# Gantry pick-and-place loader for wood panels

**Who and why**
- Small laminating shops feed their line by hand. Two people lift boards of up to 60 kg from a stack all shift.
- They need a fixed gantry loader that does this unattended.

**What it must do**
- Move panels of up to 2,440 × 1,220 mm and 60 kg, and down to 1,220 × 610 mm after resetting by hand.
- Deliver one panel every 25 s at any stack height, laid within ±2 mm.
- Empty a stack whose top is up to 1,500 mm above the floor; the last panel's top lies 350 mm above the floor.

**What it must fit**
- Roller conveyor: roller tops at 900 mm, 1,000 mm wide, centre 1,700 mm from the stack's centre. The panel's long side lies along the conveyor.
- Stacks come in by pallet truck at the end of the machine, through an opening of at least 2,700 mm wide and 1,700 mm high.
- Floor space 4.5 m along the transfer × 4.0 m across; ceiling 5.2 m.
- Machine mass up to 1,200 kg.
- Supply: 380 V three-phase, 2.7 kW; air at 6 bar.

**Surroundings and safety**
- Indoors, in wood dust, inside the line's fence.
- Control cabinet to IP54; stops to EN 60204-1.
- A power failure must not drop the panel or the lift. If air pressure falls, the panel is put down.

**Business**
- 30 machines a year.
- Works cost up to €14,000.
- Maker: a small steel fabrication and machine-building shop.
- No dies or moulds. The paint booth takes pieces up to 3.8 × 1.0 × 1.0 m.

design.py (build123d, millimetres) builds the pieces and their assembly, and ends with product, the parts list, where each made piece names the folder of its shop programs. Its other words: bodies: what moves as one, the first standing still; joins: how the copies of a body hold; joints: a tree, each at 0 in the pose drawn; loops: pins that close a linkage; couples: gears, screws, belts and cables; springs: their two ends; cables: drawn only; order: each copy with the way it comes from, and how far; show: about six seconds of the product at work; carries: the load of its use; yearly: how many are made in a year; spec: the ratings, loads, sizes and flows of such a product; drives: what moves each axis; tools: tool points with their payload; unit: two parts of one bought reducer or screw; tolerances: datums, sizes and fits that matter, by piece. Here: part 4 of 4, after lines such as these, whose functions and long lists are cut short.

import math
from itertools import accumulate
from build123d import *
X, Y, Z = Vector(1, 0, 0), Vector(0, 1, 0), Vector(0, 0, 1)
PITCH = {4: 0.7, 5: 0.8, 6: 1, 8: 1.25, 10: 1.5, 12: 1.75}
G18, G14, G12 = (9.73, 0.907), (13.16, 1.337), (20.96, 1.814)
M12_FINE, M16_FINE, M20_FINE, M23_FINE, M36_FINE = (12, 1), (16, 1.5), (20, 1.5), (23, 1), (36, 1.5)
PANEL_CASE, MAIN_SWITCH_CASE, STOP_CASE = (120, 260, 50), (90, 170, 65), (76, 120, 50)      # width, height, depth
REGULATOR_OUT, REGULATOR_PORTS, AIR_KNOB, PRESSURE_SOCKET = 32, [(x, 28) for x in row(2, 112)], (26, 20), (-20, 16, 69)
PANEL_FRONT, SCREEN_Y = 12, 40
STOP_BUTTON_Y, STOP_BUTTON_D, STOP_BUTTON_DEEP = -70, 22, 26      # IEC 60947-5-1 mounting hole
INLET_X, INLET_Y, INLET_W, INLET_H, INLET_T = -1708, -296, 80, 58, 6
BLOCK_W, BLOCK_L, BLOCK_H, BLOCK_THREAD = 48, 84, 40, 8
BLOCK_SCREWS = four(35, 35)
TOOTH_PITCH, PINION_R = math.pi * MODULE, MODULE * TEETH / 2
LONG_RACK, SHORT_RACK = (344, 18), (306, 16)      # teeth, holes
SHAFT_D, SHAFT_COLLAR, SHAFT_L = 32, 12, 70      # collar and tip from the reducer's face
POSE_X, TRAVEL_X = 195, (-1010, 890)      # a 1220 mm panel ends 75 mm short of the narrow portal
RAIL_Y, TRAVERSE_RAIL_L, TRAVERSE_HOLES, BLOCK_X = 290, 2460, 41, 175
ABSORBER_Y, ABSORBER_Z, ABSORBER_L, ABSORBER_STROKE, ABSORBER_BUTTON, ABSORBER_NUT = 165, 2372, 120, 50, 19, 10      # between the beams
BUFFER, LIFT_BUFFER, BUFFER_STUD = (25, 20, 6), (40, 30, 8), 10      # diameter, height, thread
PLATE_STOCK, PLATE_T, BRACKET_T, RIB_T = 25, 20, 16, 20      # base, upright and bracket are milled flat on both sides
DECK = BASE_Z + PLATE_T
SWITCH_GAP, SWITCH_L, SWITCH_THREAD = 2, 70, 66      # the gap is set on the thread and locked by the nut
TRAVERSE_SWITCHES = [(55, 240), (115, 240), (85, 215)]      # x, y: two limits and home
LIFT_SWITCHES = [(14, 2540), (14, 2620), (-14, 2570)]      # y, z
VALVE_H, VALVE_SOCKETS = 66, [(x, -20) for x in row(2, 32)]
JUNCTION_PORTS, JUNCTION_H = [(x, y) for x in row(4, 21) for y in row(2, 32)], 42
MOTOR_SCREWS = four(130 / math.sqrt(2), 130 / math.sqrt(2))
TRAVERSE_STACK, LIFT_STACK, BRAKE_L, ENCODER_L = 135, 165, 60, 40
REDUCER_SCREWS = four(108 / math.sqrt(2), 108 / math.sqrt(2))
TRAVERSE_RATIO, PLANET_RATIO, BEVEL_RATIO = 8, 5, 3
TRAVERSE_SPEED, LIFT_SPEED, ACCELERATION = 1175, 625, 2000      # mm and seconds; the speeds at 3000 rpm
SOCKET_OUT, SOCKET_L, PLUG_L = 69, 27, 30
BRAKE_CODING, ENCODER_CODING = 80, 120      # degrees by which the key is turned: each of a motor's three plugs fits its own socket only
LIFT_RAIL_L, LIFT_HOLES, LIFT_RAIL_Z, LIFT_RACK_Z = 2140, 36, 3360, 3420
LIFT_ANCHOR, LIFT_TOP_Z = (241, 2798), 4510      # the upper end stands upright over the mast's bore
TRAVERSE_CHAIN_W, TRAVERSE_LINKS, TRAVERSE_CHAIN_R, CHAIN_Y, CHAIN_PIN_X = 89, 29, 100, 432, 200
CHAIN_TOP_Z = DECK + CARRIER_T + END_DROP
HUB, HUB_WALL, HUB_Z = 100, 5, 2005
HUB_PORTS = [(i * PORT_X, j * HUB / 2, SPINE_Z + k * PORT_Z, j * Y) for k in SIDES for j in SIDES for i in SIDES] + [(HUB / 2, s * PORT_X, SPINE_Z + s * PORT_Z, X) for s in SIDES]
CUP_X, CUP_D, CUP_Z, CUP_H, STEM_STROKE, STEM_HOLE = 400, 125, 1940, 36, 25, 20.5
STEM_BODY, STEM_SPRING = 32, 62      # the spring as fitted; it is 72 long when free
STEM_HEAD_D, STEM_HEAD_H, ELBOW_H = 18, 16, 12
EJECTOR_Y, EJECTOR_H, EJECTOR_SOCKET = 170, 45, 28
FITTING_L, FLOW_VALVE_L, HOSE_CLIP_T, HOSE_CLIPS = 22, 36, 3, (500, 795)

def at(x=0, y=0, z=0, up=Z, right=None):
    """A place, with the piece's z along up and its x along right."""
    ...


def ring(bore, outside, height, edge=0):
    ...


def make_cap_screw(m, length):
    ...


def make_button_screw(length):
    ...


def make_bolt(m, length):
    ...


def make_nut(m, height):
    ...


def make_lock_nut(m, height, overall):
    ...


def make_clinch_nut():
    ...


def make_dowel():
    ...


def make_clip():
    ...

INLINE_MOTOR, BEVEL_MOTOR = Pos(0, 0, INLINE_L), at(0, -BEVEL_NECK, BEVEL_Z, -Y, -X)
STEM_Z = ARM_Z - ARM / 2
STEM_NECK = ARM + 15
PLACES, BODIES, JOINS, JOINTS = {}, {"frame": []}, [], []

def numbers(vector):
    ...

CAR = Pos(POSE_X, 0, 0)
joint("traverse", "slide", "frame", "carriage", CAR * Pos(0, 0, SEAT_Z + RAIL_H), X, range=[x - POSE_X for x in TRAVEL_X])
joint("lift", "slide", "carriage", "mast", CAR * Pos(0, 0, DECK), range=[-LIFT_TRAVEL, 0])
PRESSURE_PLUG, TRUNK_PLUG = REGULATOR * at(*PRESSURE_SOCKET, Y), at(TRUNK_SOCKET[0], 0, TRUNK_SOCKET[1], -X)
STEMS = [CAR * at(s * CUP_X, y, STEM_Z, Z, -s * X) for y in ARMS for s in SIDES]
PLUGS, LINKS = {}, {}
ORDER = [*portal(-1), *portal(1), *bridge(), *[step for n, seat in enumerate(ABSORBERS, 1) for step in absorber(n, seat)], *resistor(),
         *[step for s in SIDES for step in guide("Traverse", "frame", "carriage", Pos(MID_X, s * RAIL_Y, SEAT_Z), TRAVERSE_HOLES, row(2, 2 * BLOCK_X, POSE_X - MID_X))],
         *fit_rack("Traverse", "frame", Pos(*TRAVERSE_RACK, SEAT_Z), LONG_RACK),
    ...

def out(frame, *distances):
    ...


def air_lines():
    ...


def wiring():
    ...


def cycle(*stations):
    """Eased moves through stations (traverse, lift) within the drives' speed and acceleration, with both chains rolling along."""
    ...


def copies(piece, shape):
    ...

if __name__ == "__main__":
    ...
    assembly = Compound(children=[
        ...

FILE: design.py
        *copies("Seat screw", make_cap_screw(12, 30)),  # Seat screw
        *copies("Tool screw", make_cap_screw(12, 25)),  # Tool screw
        *copies("Shaft screw", make_cap_screw(12, 25)),  # Shaft screw
        *copies("Washer M12", ring(13, 24, 2.5)),  # Washer M12
        *copies("Nut M12", make_lock_nut(12, 10.8, 14.4)),  # Nut M12
        *copies("Rail screw", make_cap_screw(6, 20)),  # Rail screw
        *copies("Rack screw", make_cap_screw(6, 25)),  # Rack screw
        *copies("Screw M5x30", make_cap_screw(5, 30)),  # Screw M5x30
        *copies("Screw M6x16", make_cap_screw(6, 16)),  # Screw M6x16
        *copies("Screw M6x20", make_cap_screw(6, 20)),  # Screw M6x20
        *copies("Screw M6x25", make_cap_screw(6, 25)),  # Screw M6x25
        *copies("Screw M8x25", make_cap_screw(8, 25)),  # Screw M8x25
        *copies("Screw M8x35", make_cap_screw(8, 35)),  # Screw M8x35
        *copies("Screw M10x25", make_cap_screw(10, 25)),  # Screw M10x25
        *copies("Screw M10x35", make_cap_screw(10, 35)),  # Screw M10x35
        *copies("Washer M8", ring(8.4, 16, 1.6)),  # Washer M8
        *copies("Jack screw", make_bolt(8, 30)),  # Jack screw
        *copies("Jack nut", make_nut(8, 4)),  # Jack nut
        *copies("Clamp bolt", make_bolt(8, 110)),  # Clamp bolt
        *copies("Clamp nut", make_lock_nut(8, 6.8, 9.2)),  # Clamp nut
        *copies("Stem nut", make_nut(20, 10)),  # Stem nut
        *copies("Switch nut", make_nut(12, 6)),  # Switch nut
        *copies("Button screw", make_button_screw(10)),  # Button screw
        *copies("Hood screw", make_button_screw(16)),  # Hood screw
        *copies("Nut M5", make_nut(5, 4.7)),  # Nut M5
        *copies("Clinch nut", make_clinch_nut()),  # Clinch nut
        *copies("Dowel", make_dowel()),  # Dowel
        *copies("Clip", make_clip()),  # Clip
    ])

# ---------------------------------------------------------------- The product
S235, DC01, C45 = "mild steel S235", "steel DC01", "steel C45"
WHITE, YELLOW, GREY, ZINC, BLACKED = "#f2f2f4 paint", "#f7c600 paint", "#a9a9a6 paint", "zinc steel", "blackened steel"
TRAVERSE_GUIDE = f"linear guide rail HGR25 x {TRAVERSE_RAIL_L} with two ball blocks HGH25CA"
LIFT_GUIDE = f"linear guide rail HGR25 x {LIFT_RAIL_L} with two ball blocks HGH25CA"
TRAVERSE_MOTOR = "AC servo motor 110 frame, 400 V 1 kW, 3.2 N m, 3000 rpm, with 8 N m brake and 17-bit absolute encoder"
LIFT_MOTOR = "AC servo motor 110 frame, 400 V 1.5 kW, 4.8 N m, 3000 rpm, with 8 N m brake and multi-turn encoder"
TRAVERSE_REDUCER = "planetary reducer size 120, 8:1, with clamp hub and tapered roller bearings for 6000 N radial"
LIFT_REDUCER = "right-angle planetary reducer size 120, 15:1, with clamp hub and tapered roller bearings for 6000 N radial"
TRAVERSE_CHAIN, LIFT_CHAIN = "energy chain 25 x 89, pitch 50", "energy chain 25 x 57, pitch 50"
STEM = "spring plunger for suction cups, M20, 25 mm stroke, hollow rod"
GROUND_RACK = "rack module 2, 24 x 24, teeth induction hardened 55 HRC, ground, counterbored"
ABSORBER = "hydraulic shock absorber M36 x 1.5, 50 mm stroke, 385 J"
ISOLATOR = "enclosed main switch, 4 poles 400 V 25 A, IP65, for a padlock"
AIR_UNIT = "filter regulator G1/2, 10 bar, with lockable shut-off and exhaust valve and 24 V pressure switch"
MM_A_DEGREE = math.radians(PINION_R)
PAYLOAD_KG = 60


def made(folder, material, finish, **more):
    return {"folder": folder, "material": material, "finish": finish, **more}


def unit(name, grams, finish, material="steel", threads=()):
    return {"bought": name, "grams": grams, "finish": finish, "material": material, **({"threads": threads} if threads else {})}


def thread(size, start, end, male=True, frame=Location()):
    return {"male": male, "d": size[0], "pitch": size[1], "from": numbers(out(frame, start)[0]), "to": numbers(out(frame, end)[0])}


def tapped(spots, m, z, depth, frame=Location()):
    return [thread((m, PITCH[m]), z, z + depth, False, frame * Pos(*spot)) for spot in spots]


def socket_thread(z):
    return thread(M23_FINE, -12, 0, frame=at(-SOCKET_OUT, 0, z, -X))


product = {
    "name": "Gantry pick and place panel loader",
    "yearly": 30,
    "pieces": {
        "Post": made("post", S235, WHITE),
        "Panel post": made("panel_post", S235, WHITE),
        "Stop post": made("stop_post", S235, WHITE),
        "Foot plate": made("foot_plate", S235, WHITE),
        "Long gusset": made("long_gusset", S235, WHITE),
        "Short gusset": made("short_gusset", S235, WHITE),
        "Post flange": made("post_flange", S235, WHITE),
        "Long head": made("long_head", S235, WHITE),
        "Short head": made("short_head", S235, WHITE),
        "Head cap": made("head_cap", S235, WHITE),
        "Seat pad": made("seat_pad", S235, WHITE),
        "Front beam": made("front_beam", S235, WHITE),
        "Rear beam": made("rear_beam", S235, WHITE),
        "End tie": made("end_tie", S235, WHITE),
        "Tie cap": made("tie_cap", S235, WHITE),
        "Bridge lug": made("bridge_lug", S235, WHITE),
        "Rail strip": made("rail_strip", S235, WHITE),
        "Rack strip": made("rack_strip", S235, WHITE),
        "End stop": made("end_stop", S235, WHITE),
        "Absorber bracket": made("absorber_bracket", S235, WHITE),
        "Traverse dog": made("traverse_dog", S235, WHITE),
        "Inlet plate": made("inlet_plate", S235, WHITE),
        "Chain tray": made("chain_tray", S235, WHITE),
        "Tray bracket": made("tray_bracket", S235, WHITE),
        "Box carrier": made("box_carrier", S235, WHITE),
        "Resistor cover": made("resistor_cover", DC01, ZINC),
        "End washer": made("end_washer", C45, BLACKED),
        "Pinion spacer": made("pinion_spacer", C45, BLACKED),
        "Carriage base": made("carriage_base", S235, YELLOW, threads=[thread(M12_FINE, PLATE_T, 0, False, Pos(*p)) for p in TRAVERSE_SWITCHES]),
        "Upright": made("upright", S235, YELLOW, threads=[thread(M12_FINE, PLATE_T, 0, False, Pos(y, z - DECK)) for y, z in LIFT_SWITCHES]),
        "Rib": made("rib", S235, YELLOW),
        "Lift bracket": made("lift_bracket", S235, YELLOW),
        "Striker": made("striker", S235, ZINC),
        "Hood frame": made("hood_frame", S235, YELLOW),
        "Pinion hood": made("pinion_hood", DC01, YELLOW),
        "Reducer plate": made("reducer_plate", S235, ZINC),
        "Jack block": made("jack_block", S235, ZINC),
        "Chain carrier": made("chain_carrier", S235, ZINC),
        "Chain post": made("chain_post", S235, ZINC),
        "Guard": made("guard", DC01, YELLOW),
        "Guard back": made("guard_back", DC01, YELLOW),
        "Mast tube": made("mast_tube", S235, WHITE),
        "Rail plate": made("rail_plate", S235, GREY),
        "Lift dog": made("lift_dog", S235, GREY),
        "Mast flange": made("mast_flange", S235, WHITE),
        "Mast cap": made("mast_cap", S235, WHITE),
        "Fall stop": made("fall_stop", S235, WHITE),
        "Chain fork": made("chain_fork", S235, WHITE),
        "Hub": made("hub", S235, WHITE),
        "Hub floor": made("hub_floor", S235, WHITE),
        "Hub baffle": made("hub_baffle", S235, WHITE),
        "Hub flange": made("hub_flange", S235, WHITE),
        "Spine": made("spine", S235, WHITE),
        "Cross arm": made("cross_arm", S235, WHITE),
        "Clamp plate": made("clamp_plate", S235, WHITE),
        "Stack bracket": made("stack_bracket", S235, ZINC),
        "Control box": made("control_box", DC01, WHITE),
        "Box end": made("box_end", DC01, WHITE),
        "Box gasket": made("box_gasket", "foam", "black rubber"),
        "Lid gasket": made("lid_gasket", "foam", "black rubber"),
        "Box lid": made("box_lid", DC01, WHITE),
        "Gland plate": made("gland_plate", S235, WHITE),
        "Gear plate": made("gear_plate", S235, ZINC),
        "Spacer": made("spacer", C45, ZINC),
        "Traverse rack": unit(f"{GROUND_RACK}, cut to {LONG_RACK[0]} teeth", 8700, "steel"),
        "Lift rack": unit(f"{GROUND_RACK}, cut to {SHORT_RACK[0]} teeth", 7700, "steel"),
        "Pinion": unit("spur pinion module 2, 30 teeth, case hardened 60 HRC and ground, bore 32 H7 with keyway", 550, BLACKED),
        "Traverse rail": unit(TRAVERSE_GUIDE, 8000, "steel"),
        "Traverse block": unit(TRAVERSE_GUIDE, 510, "#2f4a38 paint", threads=tapped(BLOCK_SCREWS, 6, BLOCK_H, -BLOCK_THREAD)),
        "Traverse motor": unit(TRAVERSE_MOTOR, 3500, "black paint", threads=[socket_thread(TRAVERSE_STACK - 25)]),
        "Traverse rotor": unit(TRAVERSE_MOTOR, 1600, "steel"),
        "Traverse motor bearing": unit(TRAVERSE_MOTOR, 105, "steel"),
        "Traverse encoder": unit(TRAVERSE_MOTOR, 250, "#b02020 plastic", "aluminium", [socket_thread(ENCODER_L / 2 - 2)]),
        "Traverse brake": unit(TRAVERSE_MOTOR, 1300, "dark grey paint", threads=[socket_thread(BRAKE_L / 2 - 8)]),
        "Traverse reducer": unit(TRAVERSE_REDUCER, 4200, "aluminium", threads=tapped(REDUCER_SCREWS, 8, 0, 16) + tapped(MOTOR_SCREWS, 8, 0, -18, INLINE_MOTOR)),
        "Traverse input shaft": unit(TRAVERSE_REDUCER, 450, "steel"),
        "Traverse output shaft": unit(TRAVERSE_REDUCER, 1700, "steel", threads=tapped([(0, 0)], 12, -SHAFT_L, 28)),
        "Traverse output bearing": unit(TRAVERSE_REDUCER, 280, "steel"),
        "Traverse shaft seal": unit(TRAVERSE_REDUCER, 25, "black rubber", "rubber NBR"),
        "Traverse inner link": unit(TRAVERSE_CHAIN, 45, "black plastic", "PA6-GF30"),
        "Traverse outer link": unit(TRAVERSE_CHAIN, 45, "black plastic", "PA6-GF30"),
        "Traverse chain end": unit(TRAVERSE_CHAIN, 40, "black plastic", "PA6-GF30"),
        "Lift rail": unit(LIFT_GUIDE, 6900, "steel"),
        "Lift block": unit(LIFT_GUIDE, 510, "#2f4a38 paint", threads=tapped(BLOCK_SCREWS, 6, BLOCK_H, -BLOCK_THREAD)),
        "Lift motor": unit(LIFT_MOTOR, 4600, "black paint", threads=[socket_thread(LIFT_STACK - 25)]),
        "Lift rotor": unit(LIFT_MOTOR, 1900, "steel"),
        "Lift motor bearing": unit(LIFT_MOTOR, 105, "steel"),
        "Lift encoder": unit(LIFT_MOTOR, 250, "#b02020 plastic", "aluminium", [socket_thread(ENCODER_L / 2 - 2)]),
        "Lift brake": unit(LIFT_MOTOR, 1300, "dark grey paint", threads=[socket_thread(BRAKE_L / 2 - 8)]),
        "Lift bevel wheel": unit(LIFT_REDUCER, 600, "steel"),
        "Lift reducer": unit(LIFT_REDUCER, 8200, "aluminium", threads=tapped(REDUCER_SCREWS, 8, 0, 16) + tapped(MOTOR_SCREWS, 8, 0, -18, BEVEL_MOTOR)),
        "Lift input shaft": unit(LIFT_REDUCER, 450, "steel"),
        "Lift output shaft": unit(LIFT_REDUCER, 1700, "steel", threads=tapped([(0, 0)], 12, -SHAFT_L, 28)),
        "Lift output bearing": unit(LIFT_REDUCER, 280, "steel"),
        "Lift shaft seal": unit(LIFT_REDUCER, 25, "black rubber", "rubber NBR"),
        "Lift inner link": unit(LIFT_CHAIN, 45, "black plastic", "PA6-GF30"),
        "Lift outer link": unit(LIFT_CHAIN, 45, "black plastic", "PA6-GF30"),
        "Lift chain end": unit(LIFT_CHAIN, 40, "black plastic", "PA6-GF30"),
        "Lift chain top end": unit(LIFT_CHAIN, 40, "black plastic", "PA6-GF30"),
        "Rest pin": unit("clevis pin 10 x 85 with clip groove", 56, ZINC),
        "Key": unit("parallel key DIN 6885 A 10x8x50", 30, "steel"),
        "Motor plug": unit("keyed round plug M23, 630 V 20 A", 60, "chrome", "zinc", [thread(M23_FINE, -10, 0, male=False)]),
        "Brake plug": unit(f"keyed signal plug M23, 6 poles, coded {BRAKE_CODING} degrees", 60, "chrome", "zinc", [thread(M23_FINE, -10, 0, male=False)]),
        "Encoder plug": unit(f"keyed signal plug M23, 12 poles, screened, coded {ENCODER_CODING} degrees", 60, "chrome", "zinc", [thread(M23_FINE, -10, 0, male=False)]),
        "Trunk plug": unit("keyed signal plug M23, 19 poles", 60, "chrome", "zinc", [thread(M23_FINE, -10, 0, male=False)]),
        "Sensor plug": unit("keyed sensor plug M12, A-coded", 10, "black plastic", "PA6", [thread(M12_FINE, 0, -8)]),
        "Line socket": unit("keyed panel socket M12, 12 poles, IP67", 15, "chrome", "brass", [thread(M16_FINE, 0, -10)]),
        "Buffer": unit("polyurethane buffer 25 x 20 with M6 stud", 22, "#e8e4d8 plastic", "TPU", [thread((6, 1), 0, -BUFFER_STUD)]),
        "Lift buffer": unit("polyurethane buffer 40 x 30 with M8 stud, 60 J", 65, "#e8e4d8 plastic", "TPU", [thread((8, PITCH[8]), 0, -BUFFER_STUD)]),
        "Shock absorber": unit(ABSORBER, 700, BLACKED, threads=[thread(M36_FINE, 0, -ABSORBER_L)]),
        "Absorber rod": unit(ABSORBER, 120, "chrome"),
        "Absorber nut": unit("lock nut M36 x 1.5", 65, BLACKED, threads=[thread(M36_FINE, 0, ABSORBER_NUT, male=False)]),
        "Proximity switch": unit("inductive proximity switch M12, 4 mm, 24 V PNP", 30, "chrome", "brass", [thread(M12_FINE, SWITCH_THREAD, 0)]),
        "Photo eye": unit("diffuse photoelectric sensor M12, 24 V PNP", 30, "chrome", "brass", [thread(M12_FINE, SWITCH_THREAD, 0)]),
        "Junction box": unit("sensor junction box, 8 x M12 with two signals each, M23 trunk socket of 19 poles, 24 V", 260, "light grey plastic", "PA6",
                             [thread(M12_FINE, JUNCTION_H, JUNCTION_H - 10, False, Pos(*p)) for p in JUNCTION_PORTS] + [thread(M23_FINE, -12, 0, frame=TRUNK_PLUG)]),
        "Valve block": unit("valve block, two bistable 3/2 solenoid valves, 24 V 3 W", 750, "aluminium", "aluminium",
                            [thread(M12_FINE, VALVE_H, VALVE_H - 10, False, Pos(*p)) for p in VALVE_SOCKETS]),
        "Filter regulator": unit(AIR_UNIT, 1000, "light grey paint", "aluminium", [thread(M12_FINE, 0, -10, False, at(*PRESSURE_SOCKET, Y))]),
        "Air valve knob": unit(AIR_UNIT, 15, "red plastic", "PA6"),
        "Air inlet": unit("bulkhead push-in fitting G1/2, 12 mm", 60, "chrome", "brass", [thread(G12, 0, -INLET_T - 8)]),
        "Mains socket": unit("keyed mains inlet connector, 5 poles, 400 V 16 A, M20", 50, "black plastic", "PA6", [thread(M20_FINE, 0, -INLET_T - 10)]),
        "Main switch": unit(ISOLATOR, 330, "light grey plastic", "PC V0"),
        "Main switch knob": unit(ISOLATOR, 30, "red plastic", "PA6 V0"),
        "Ejector": unit("vacuum ejector with filter, check valve, release valve and vacuum switch, 24 V 2 W", 420, "aluminium", "aluminium",
                        [thread(M12_FINE, EJECTOR_H, EJECTOR_H - 10, False, Pos(EJECTOR_SOCKET, 0))]),
        "Hose fitting": unit("push-in fitting G1/4, 8 mm", 18, "black plastic", "brass", [thread(G14, 0, -HUB_WALL)]),
        "Flow valve": unit("vacuum flow valve G1/4 with 8 mm push-in fitting, self-closing to a 0.7 mm bleed", 30, "black plastic", "brass", [thread(G14, 0, -HUB_WALL)]),
        "Hose elbow": unit("swivel push-in elbow fitting G1/8, 8 mm", 12, "black plastic", "brass", [thread(G18, 0, -6)]),
        "Hose clip": unit("twin saddle clip for 8 mm hose", 4, "black plastic", "PA6"),
        "Stem body": unit(STEM, 230, ZINC, threads=[thread(M20_FINE, 0, STEM_NECK)]),
        "Plunger": unit(STEM, 150, "chrome", threads=[thread(G14, CUP_Z + CUP_H - STEM_Z, CUP_Z + CUP_H - STEM_Z - 10),
                                                      thread(G18, STEM_NECK + STEM_HEAD_H, STEM_NECK + STEM_HEAD_H - 8, male=False)]),
        "Stem spring": unit(STEM, 10, "steel", "spring steel"),
        "Cup": unit("flat suction cup 125 mm with G1/4 back plate", 190, "light grey rubber", "rubber NBR", [thread(G14, CUP_H, 12, male=False)]),
        "Spine plug": unit("ribbed tube plug 80 x 40", 16, "white plastic", "LDPE"),
        "Arm plug": unit("ribbed tube plug 40 x 40", 9, "white plastic", "LDPE"),
        "Grommet": unit("rubber grommet 50 x 42 for a 5 mm wall", 8, "black rubber", "rubber EPDM"),
        "Cable bush": unit("split rubber cable grommet with strain relief, 48 mm, 2 x 12 + 8", 30, "black rubber", "rubber EPDM"),
        "DIN rail": unit("DIN rail 35 x 7.5, 400 long", 135, ZINC),
        "Servo drive": unit("AC servo drive 400 V 1.5 kW, 14 A peak, with safe torque off, quick stop and overtravel inputs, brake chopper and 60 W resistor", 1700, "dark grey plastic", "aluminium"),
        "24 V supply": unit("DIN rail power supply 24 V 5 A, fused, short-circuit proof", 600, "light grey plastic", "PA6 V0"),
        "PLC": unit("PLC 24 V with two pulse outputs", 450, "dark grey plastic", "PA6 V0"),
        "Safety relay": unit("safety relay 24 V with two two-channel inputs, instant outputs and outputs delayed by 0.5 s", 200, "yellow plastic", "PA6 V0"),
        "Brake relay": unit("relay 24 V 6 A with diode", 60, "blue plastic", "PA6 V0"),
        "Contactor": unit("contactor 3 poles 400 V 18 A, coil 24 V", 350, "light grey plastic", "PA6 V0"),
        "Breaker": unit("circuit breaker, 3 poles 400 V C16", 330, "white plastic", "PA6 V0"),
        "Terminals": unit("terminal blocks 2.5 mm2 with earth terminal", 100, "grey plastic", "PA6 V0"),
        "Fan": unit("filter fan for a 92 x 92 cut-out, IP54, 25 m3/h, 24 V 3 W", 230, "light grey plastic", "ABS V0"),
        "Exit filter": unit("exit filter for a 92 x 92 cut-out, IP54", 70, "light grey plastic", "ABS V0"),
        "Braking resistor": unit("aluminium-clad braking resistor 100 ohm 1500 W, with thermal cut-out", 4200, "aluminium", "aluminium"),
        "Earth lug": unit("earth ring terminal M5, 2.5 mm2", 1, "brass", "copper"),
        "Toothed washer": unit("toothed lock washer DIN 6798 A 5.3", 0.3, ZINC, "spring steel"),
        "Operator panel": unit("operator panel with 5.7 inch touch screen, 24 V 6 W", 1100, "light grey plastic", "ABS",
                               [thread((STOP_BUTTON_D, 1), PANEL_CASE[2], PANEL_CASE[2] - PANEL_FRONT, False, Pos(0, STOP_BUTTON_Y))]),
        "Stop button": unit("emergency stop button 22 mm, two break contacts", 60, "red plastic", "PA6", [thread((STOP_BUTTON_D, 1), 0, -PANEL_FRONT)]),
        "Stop box": unit("enclosure for one 22 mm button, IP65", 130, "yellow plastic", "PC", [thread((STOP_BUTTON_D, 1), STOP_CASE[2], STOP_CASE[2] - PANEL_FRONT, male=False)]),
        "Gland": {"bought": "GLAND M16"},
        "Gland nut": {"bought": "ISO4035 M16x1.5"},
        "Flange bolt": {"bought": "ISO4017 M12x45"},
        "Seat screw": {"bought": "ISO4762 M12x30"},
        "Tool screw": {"bought": "ISO4762 M12x25"},
        "Shaft screw": {"bought": "ISO4762 M12x25"},
        "Washer M12": {"bought": "ISO7089 M12"},
        "Nut M12": {"bought": "ISO7040 M12"},
        "Rail screw": {"bought": "ISO4762 M6x20"},
        "Rack screw": {"bought": "ISO4762 M6x25"},
        "Screw M5x30": {"bought": "ISO4762 M5x30"},
        "Screw M6x16": {"bought": "ISO4762 M6x16"},
        "Screw M6x20": {"bought": "ISO4762 M6x20"},
        "Screw M6x25": {"bought": "ISO4762 M6x25"},
        "Screw M8x25": {"bought": "ISO4762 M8x25"},
        "Screw M8x35": {"bought": "ISO4762 M8x35"},
        "Screw M10x25": {"bought": "ISO4762 M10x25"},
        "Screw M10x35": {"bought": "ISO4762 M10x35"},
        "Washer M8": {"bought": "ISO7089 M8"},
        "Jack screw": {"bought": "ISO4017 M8x30"},
        "Jack nut": {"bought": "ISO4035 M8"},
        "Clamp bolt": {"bought": "ISO4017 M8x110"},
        "Clamp nut": {"bought": "ISO7040 M8"},
        "Stem nut": {"bought": "ISO4035 M20x1.5"},
        "Switch nut": {"bought": "ISO4035 M12x1"},
        "Button screw": {"bought": "ISO7380 M5x10"},
        "Hood screw": {"bought": "ISO7380 M5x16"},
        "Nut M5": {"bought": "ISO4032 M5"},
        "Clinch nut": {"bought": "CLINCH M5"},
        "Dowel": {"bought": "ISO2338 6x24"},
        "Clip": {"bought": "DIN6799 8"},
    },
    "bodies": BODIES,
    # Screws without a lock nut or toothed washer get threadlocker, and pipe threads sealant; neither is listed
    "joins": JOINS,
    # The bought racks come with undersize pin holes, and are reamed with their seats likewise
    "tolerances": {"together": [["Upright", "Rib"], ["Lift bracket", "Rib"], ["Carriage base", "Rib"], ["Carriage base", "Lift bracket"]]},
    "joints": JOINTS,
    "loops": [{"between": [LINKS["Traverse"][-1][0], "carriage"], "at": [POSE_X + CHAIN_PIN_X, CHAIN_Y, CHAIN_TOP_Z], "axis": [0, 1, 0]},
              {"between": [LINKS["Lift"][-1][0], "mast"], "at": [POSE_X, 0, LIFT_TOP_Z], "axis": [1, 0, 0]}],
    "couples": [{"follows": "traverse pinion", "drive": "traverse", "ratio": -1 / MM_A_DEGREE, "between": ["Pinion-2", "Traverse rack-1"]},
                {"follows": "traverse rotor", "drive": "traverse pinion", "ratio": TRAVERSE_RATIO, "between": ["Traverse input shaft-1", "Traverse output shaft-1"], "unit": True},
                {"follows": "lift pinion", "drive": "lift", "ratio": 1 / MM_A_DEGREE, "between": ["Pinion-1", "Lift rack-1"]},
                {"follows": "lift bevel wheel", "drive": "lift pinion", "ratio": PLANET_RATIO, "between": ["Lift bevel wheel-1", "Lift output shaft-1"], "unit": True},
                {"follows": "lift rotor", "drive": "lift bevel wheel", "ratio": BEVEL_RATIO, "between": ["Lift input shaft-1", "Lift bevel wheel-1"], "unit": True}],
    # Force = motor torque x ratio x efficiency (0.96 and 0.94) / pinion radius; the peak is three times that, but the lift's drive limits it to twice
    "drives": [{"joint": "traverse", "by": ["Traverse motor-1", "Traverse rotor-1"], "rated": 815, "peak": 2450, "speed": TRAVERSE_SPEED},
               {"joint": "lift", "by": ["Lift motor-1", "Lift rotor-1"], "rated": 2250, "peak": 4500, "speed": LIFT_SPEED, "brake": True}],
    "tools": [{"on": "Hub-1", "at": [POSE_X, 0, CUP_Z], "payload_kg": PAYLOAD_KG}],
    "carries": [{"on": [f"Cup-{n + 1}" for n in range(len(STEMS))], "newtons": round(PAYLOAD_KG * 9.81)}],
    "springs": [{"copy": f"Stem spring-{n}", "from": ["mast", out(stem, -STEM_BODY)[0]], "to": [f"cup {n}", out(stem, -STEM_BODY - STEM_SPRING)[0]]} for n, stem in enumerate(STEMS, 1)],
    # 380 V three-phase, 16 A: mains socket, 5 x 2.5 mm2 cable down the post to the lockable main switch and back, terminals, C16 breaker, two contactors in series, both servo drives.
    # Earth: a lug each on bridge, gear plate, box, lid and gland plate; the carriage by the earth cores of both motor cables.
    # 24 V, 5 A: from the DIN rail supply to the PLC, safety relay and contactor coils (0.9 A), brakes (1.7 A), valves (0.5 A), panel (0.3 A), fan (0.1 A) and sensors (0.2 A).
    # Traverse motor (2.7 A, 8 A peak): servo drive 1, 4 x 1.5 mm2 through the traverse chain. Its encoder: servo drive 1, a screened 7 mm cable.
    # Lift motor (4 A, 8 A peak as limited by the drive): servo drive 2, 4 x 1.5 mm2 through the traverse chain. Its encoder: servo drive 2, a screened 7 mm cable.
    # Both brakes are spring-applied: each has a relay, fed through the safety relay and pulled by its servo drive once that holds, and 2 x 0.75 mm2.
    # Safety relay: one input takes both stop buttons and the line's stop loop in series, the other the fence's gate switch or light curtain; the first line socket brings these in.
    # Either input gives both drives a quick stop at once (traverse 4 m/s2: 0.3 s, 0.17 m); 0.5 s later it takes their torque off (STO), drops both brakes
    # and opens both contactors (EN 60204-1 stop category 1). Vacuum stays on.
    # Panel with its stop button, and the air pressure switch: safety relay and PLC, by the 8 mm cable inside post and head. Second stop button: the 6 mm cable beside the tray.
    # Conveyor ready and panel laid: PLC, by the second line socket.
    # Lowering gives back 260 W on average: servo drive 2, a 6 mm cable to the braking resistor and its cut-out.
    # Four limit switches, two home switches and the valves: PLC, by the 8 mm cable that plugs into the carriage's junction box; the limits loop on to the drives' overtravel inputs.
    # Ejectors with their vacuum switches: PLC, by an 8 mm cable of their own through both chains and the mast, which plugs into the cup frame's junction box.
    # Each junction box port carries pins 4 and 2: a valve's two coils, or an ejector's vacuum switch and release valve. Both 8 mm cables have 10 x 0.25 + 3 x 0.5 mm2.
    # Air, 6 bar: inlet, shut-off valve and filter regulator on the post, traverse chain, valve block, lift chain, mast. On low pressure the PLC sets the panel down.
    # Vacuum, two circuits: valve, ejector, hub chamber, four flow valves, four cups. The flow valve of an open cup or hose shuts; one circuit alone holds 1.7 kN at 0.4 bar.
    "cables": wiring() + air_lines(),
    "order": ORDER,
    "show": cycle((-1000, -530), (-1000, -950), (-1000, -700), (500, -700), (500, -900), (0, 0)),
    "spec": {"grams": 970000, "volts": 380, "watts": 2700,
             "flows": [{"of": "air", "bar": 0.8, "in": out(CAR * at(*cup), FLOW_VALVE_L - 3)[0], "out": out(CAR * at(*ejector), FITTING_L - 3)[0], "bore": 6}
                       for cup, ejector in zip(HUB_PORTS[::4], HUB_PORTS[len(STEMS):])]},
}
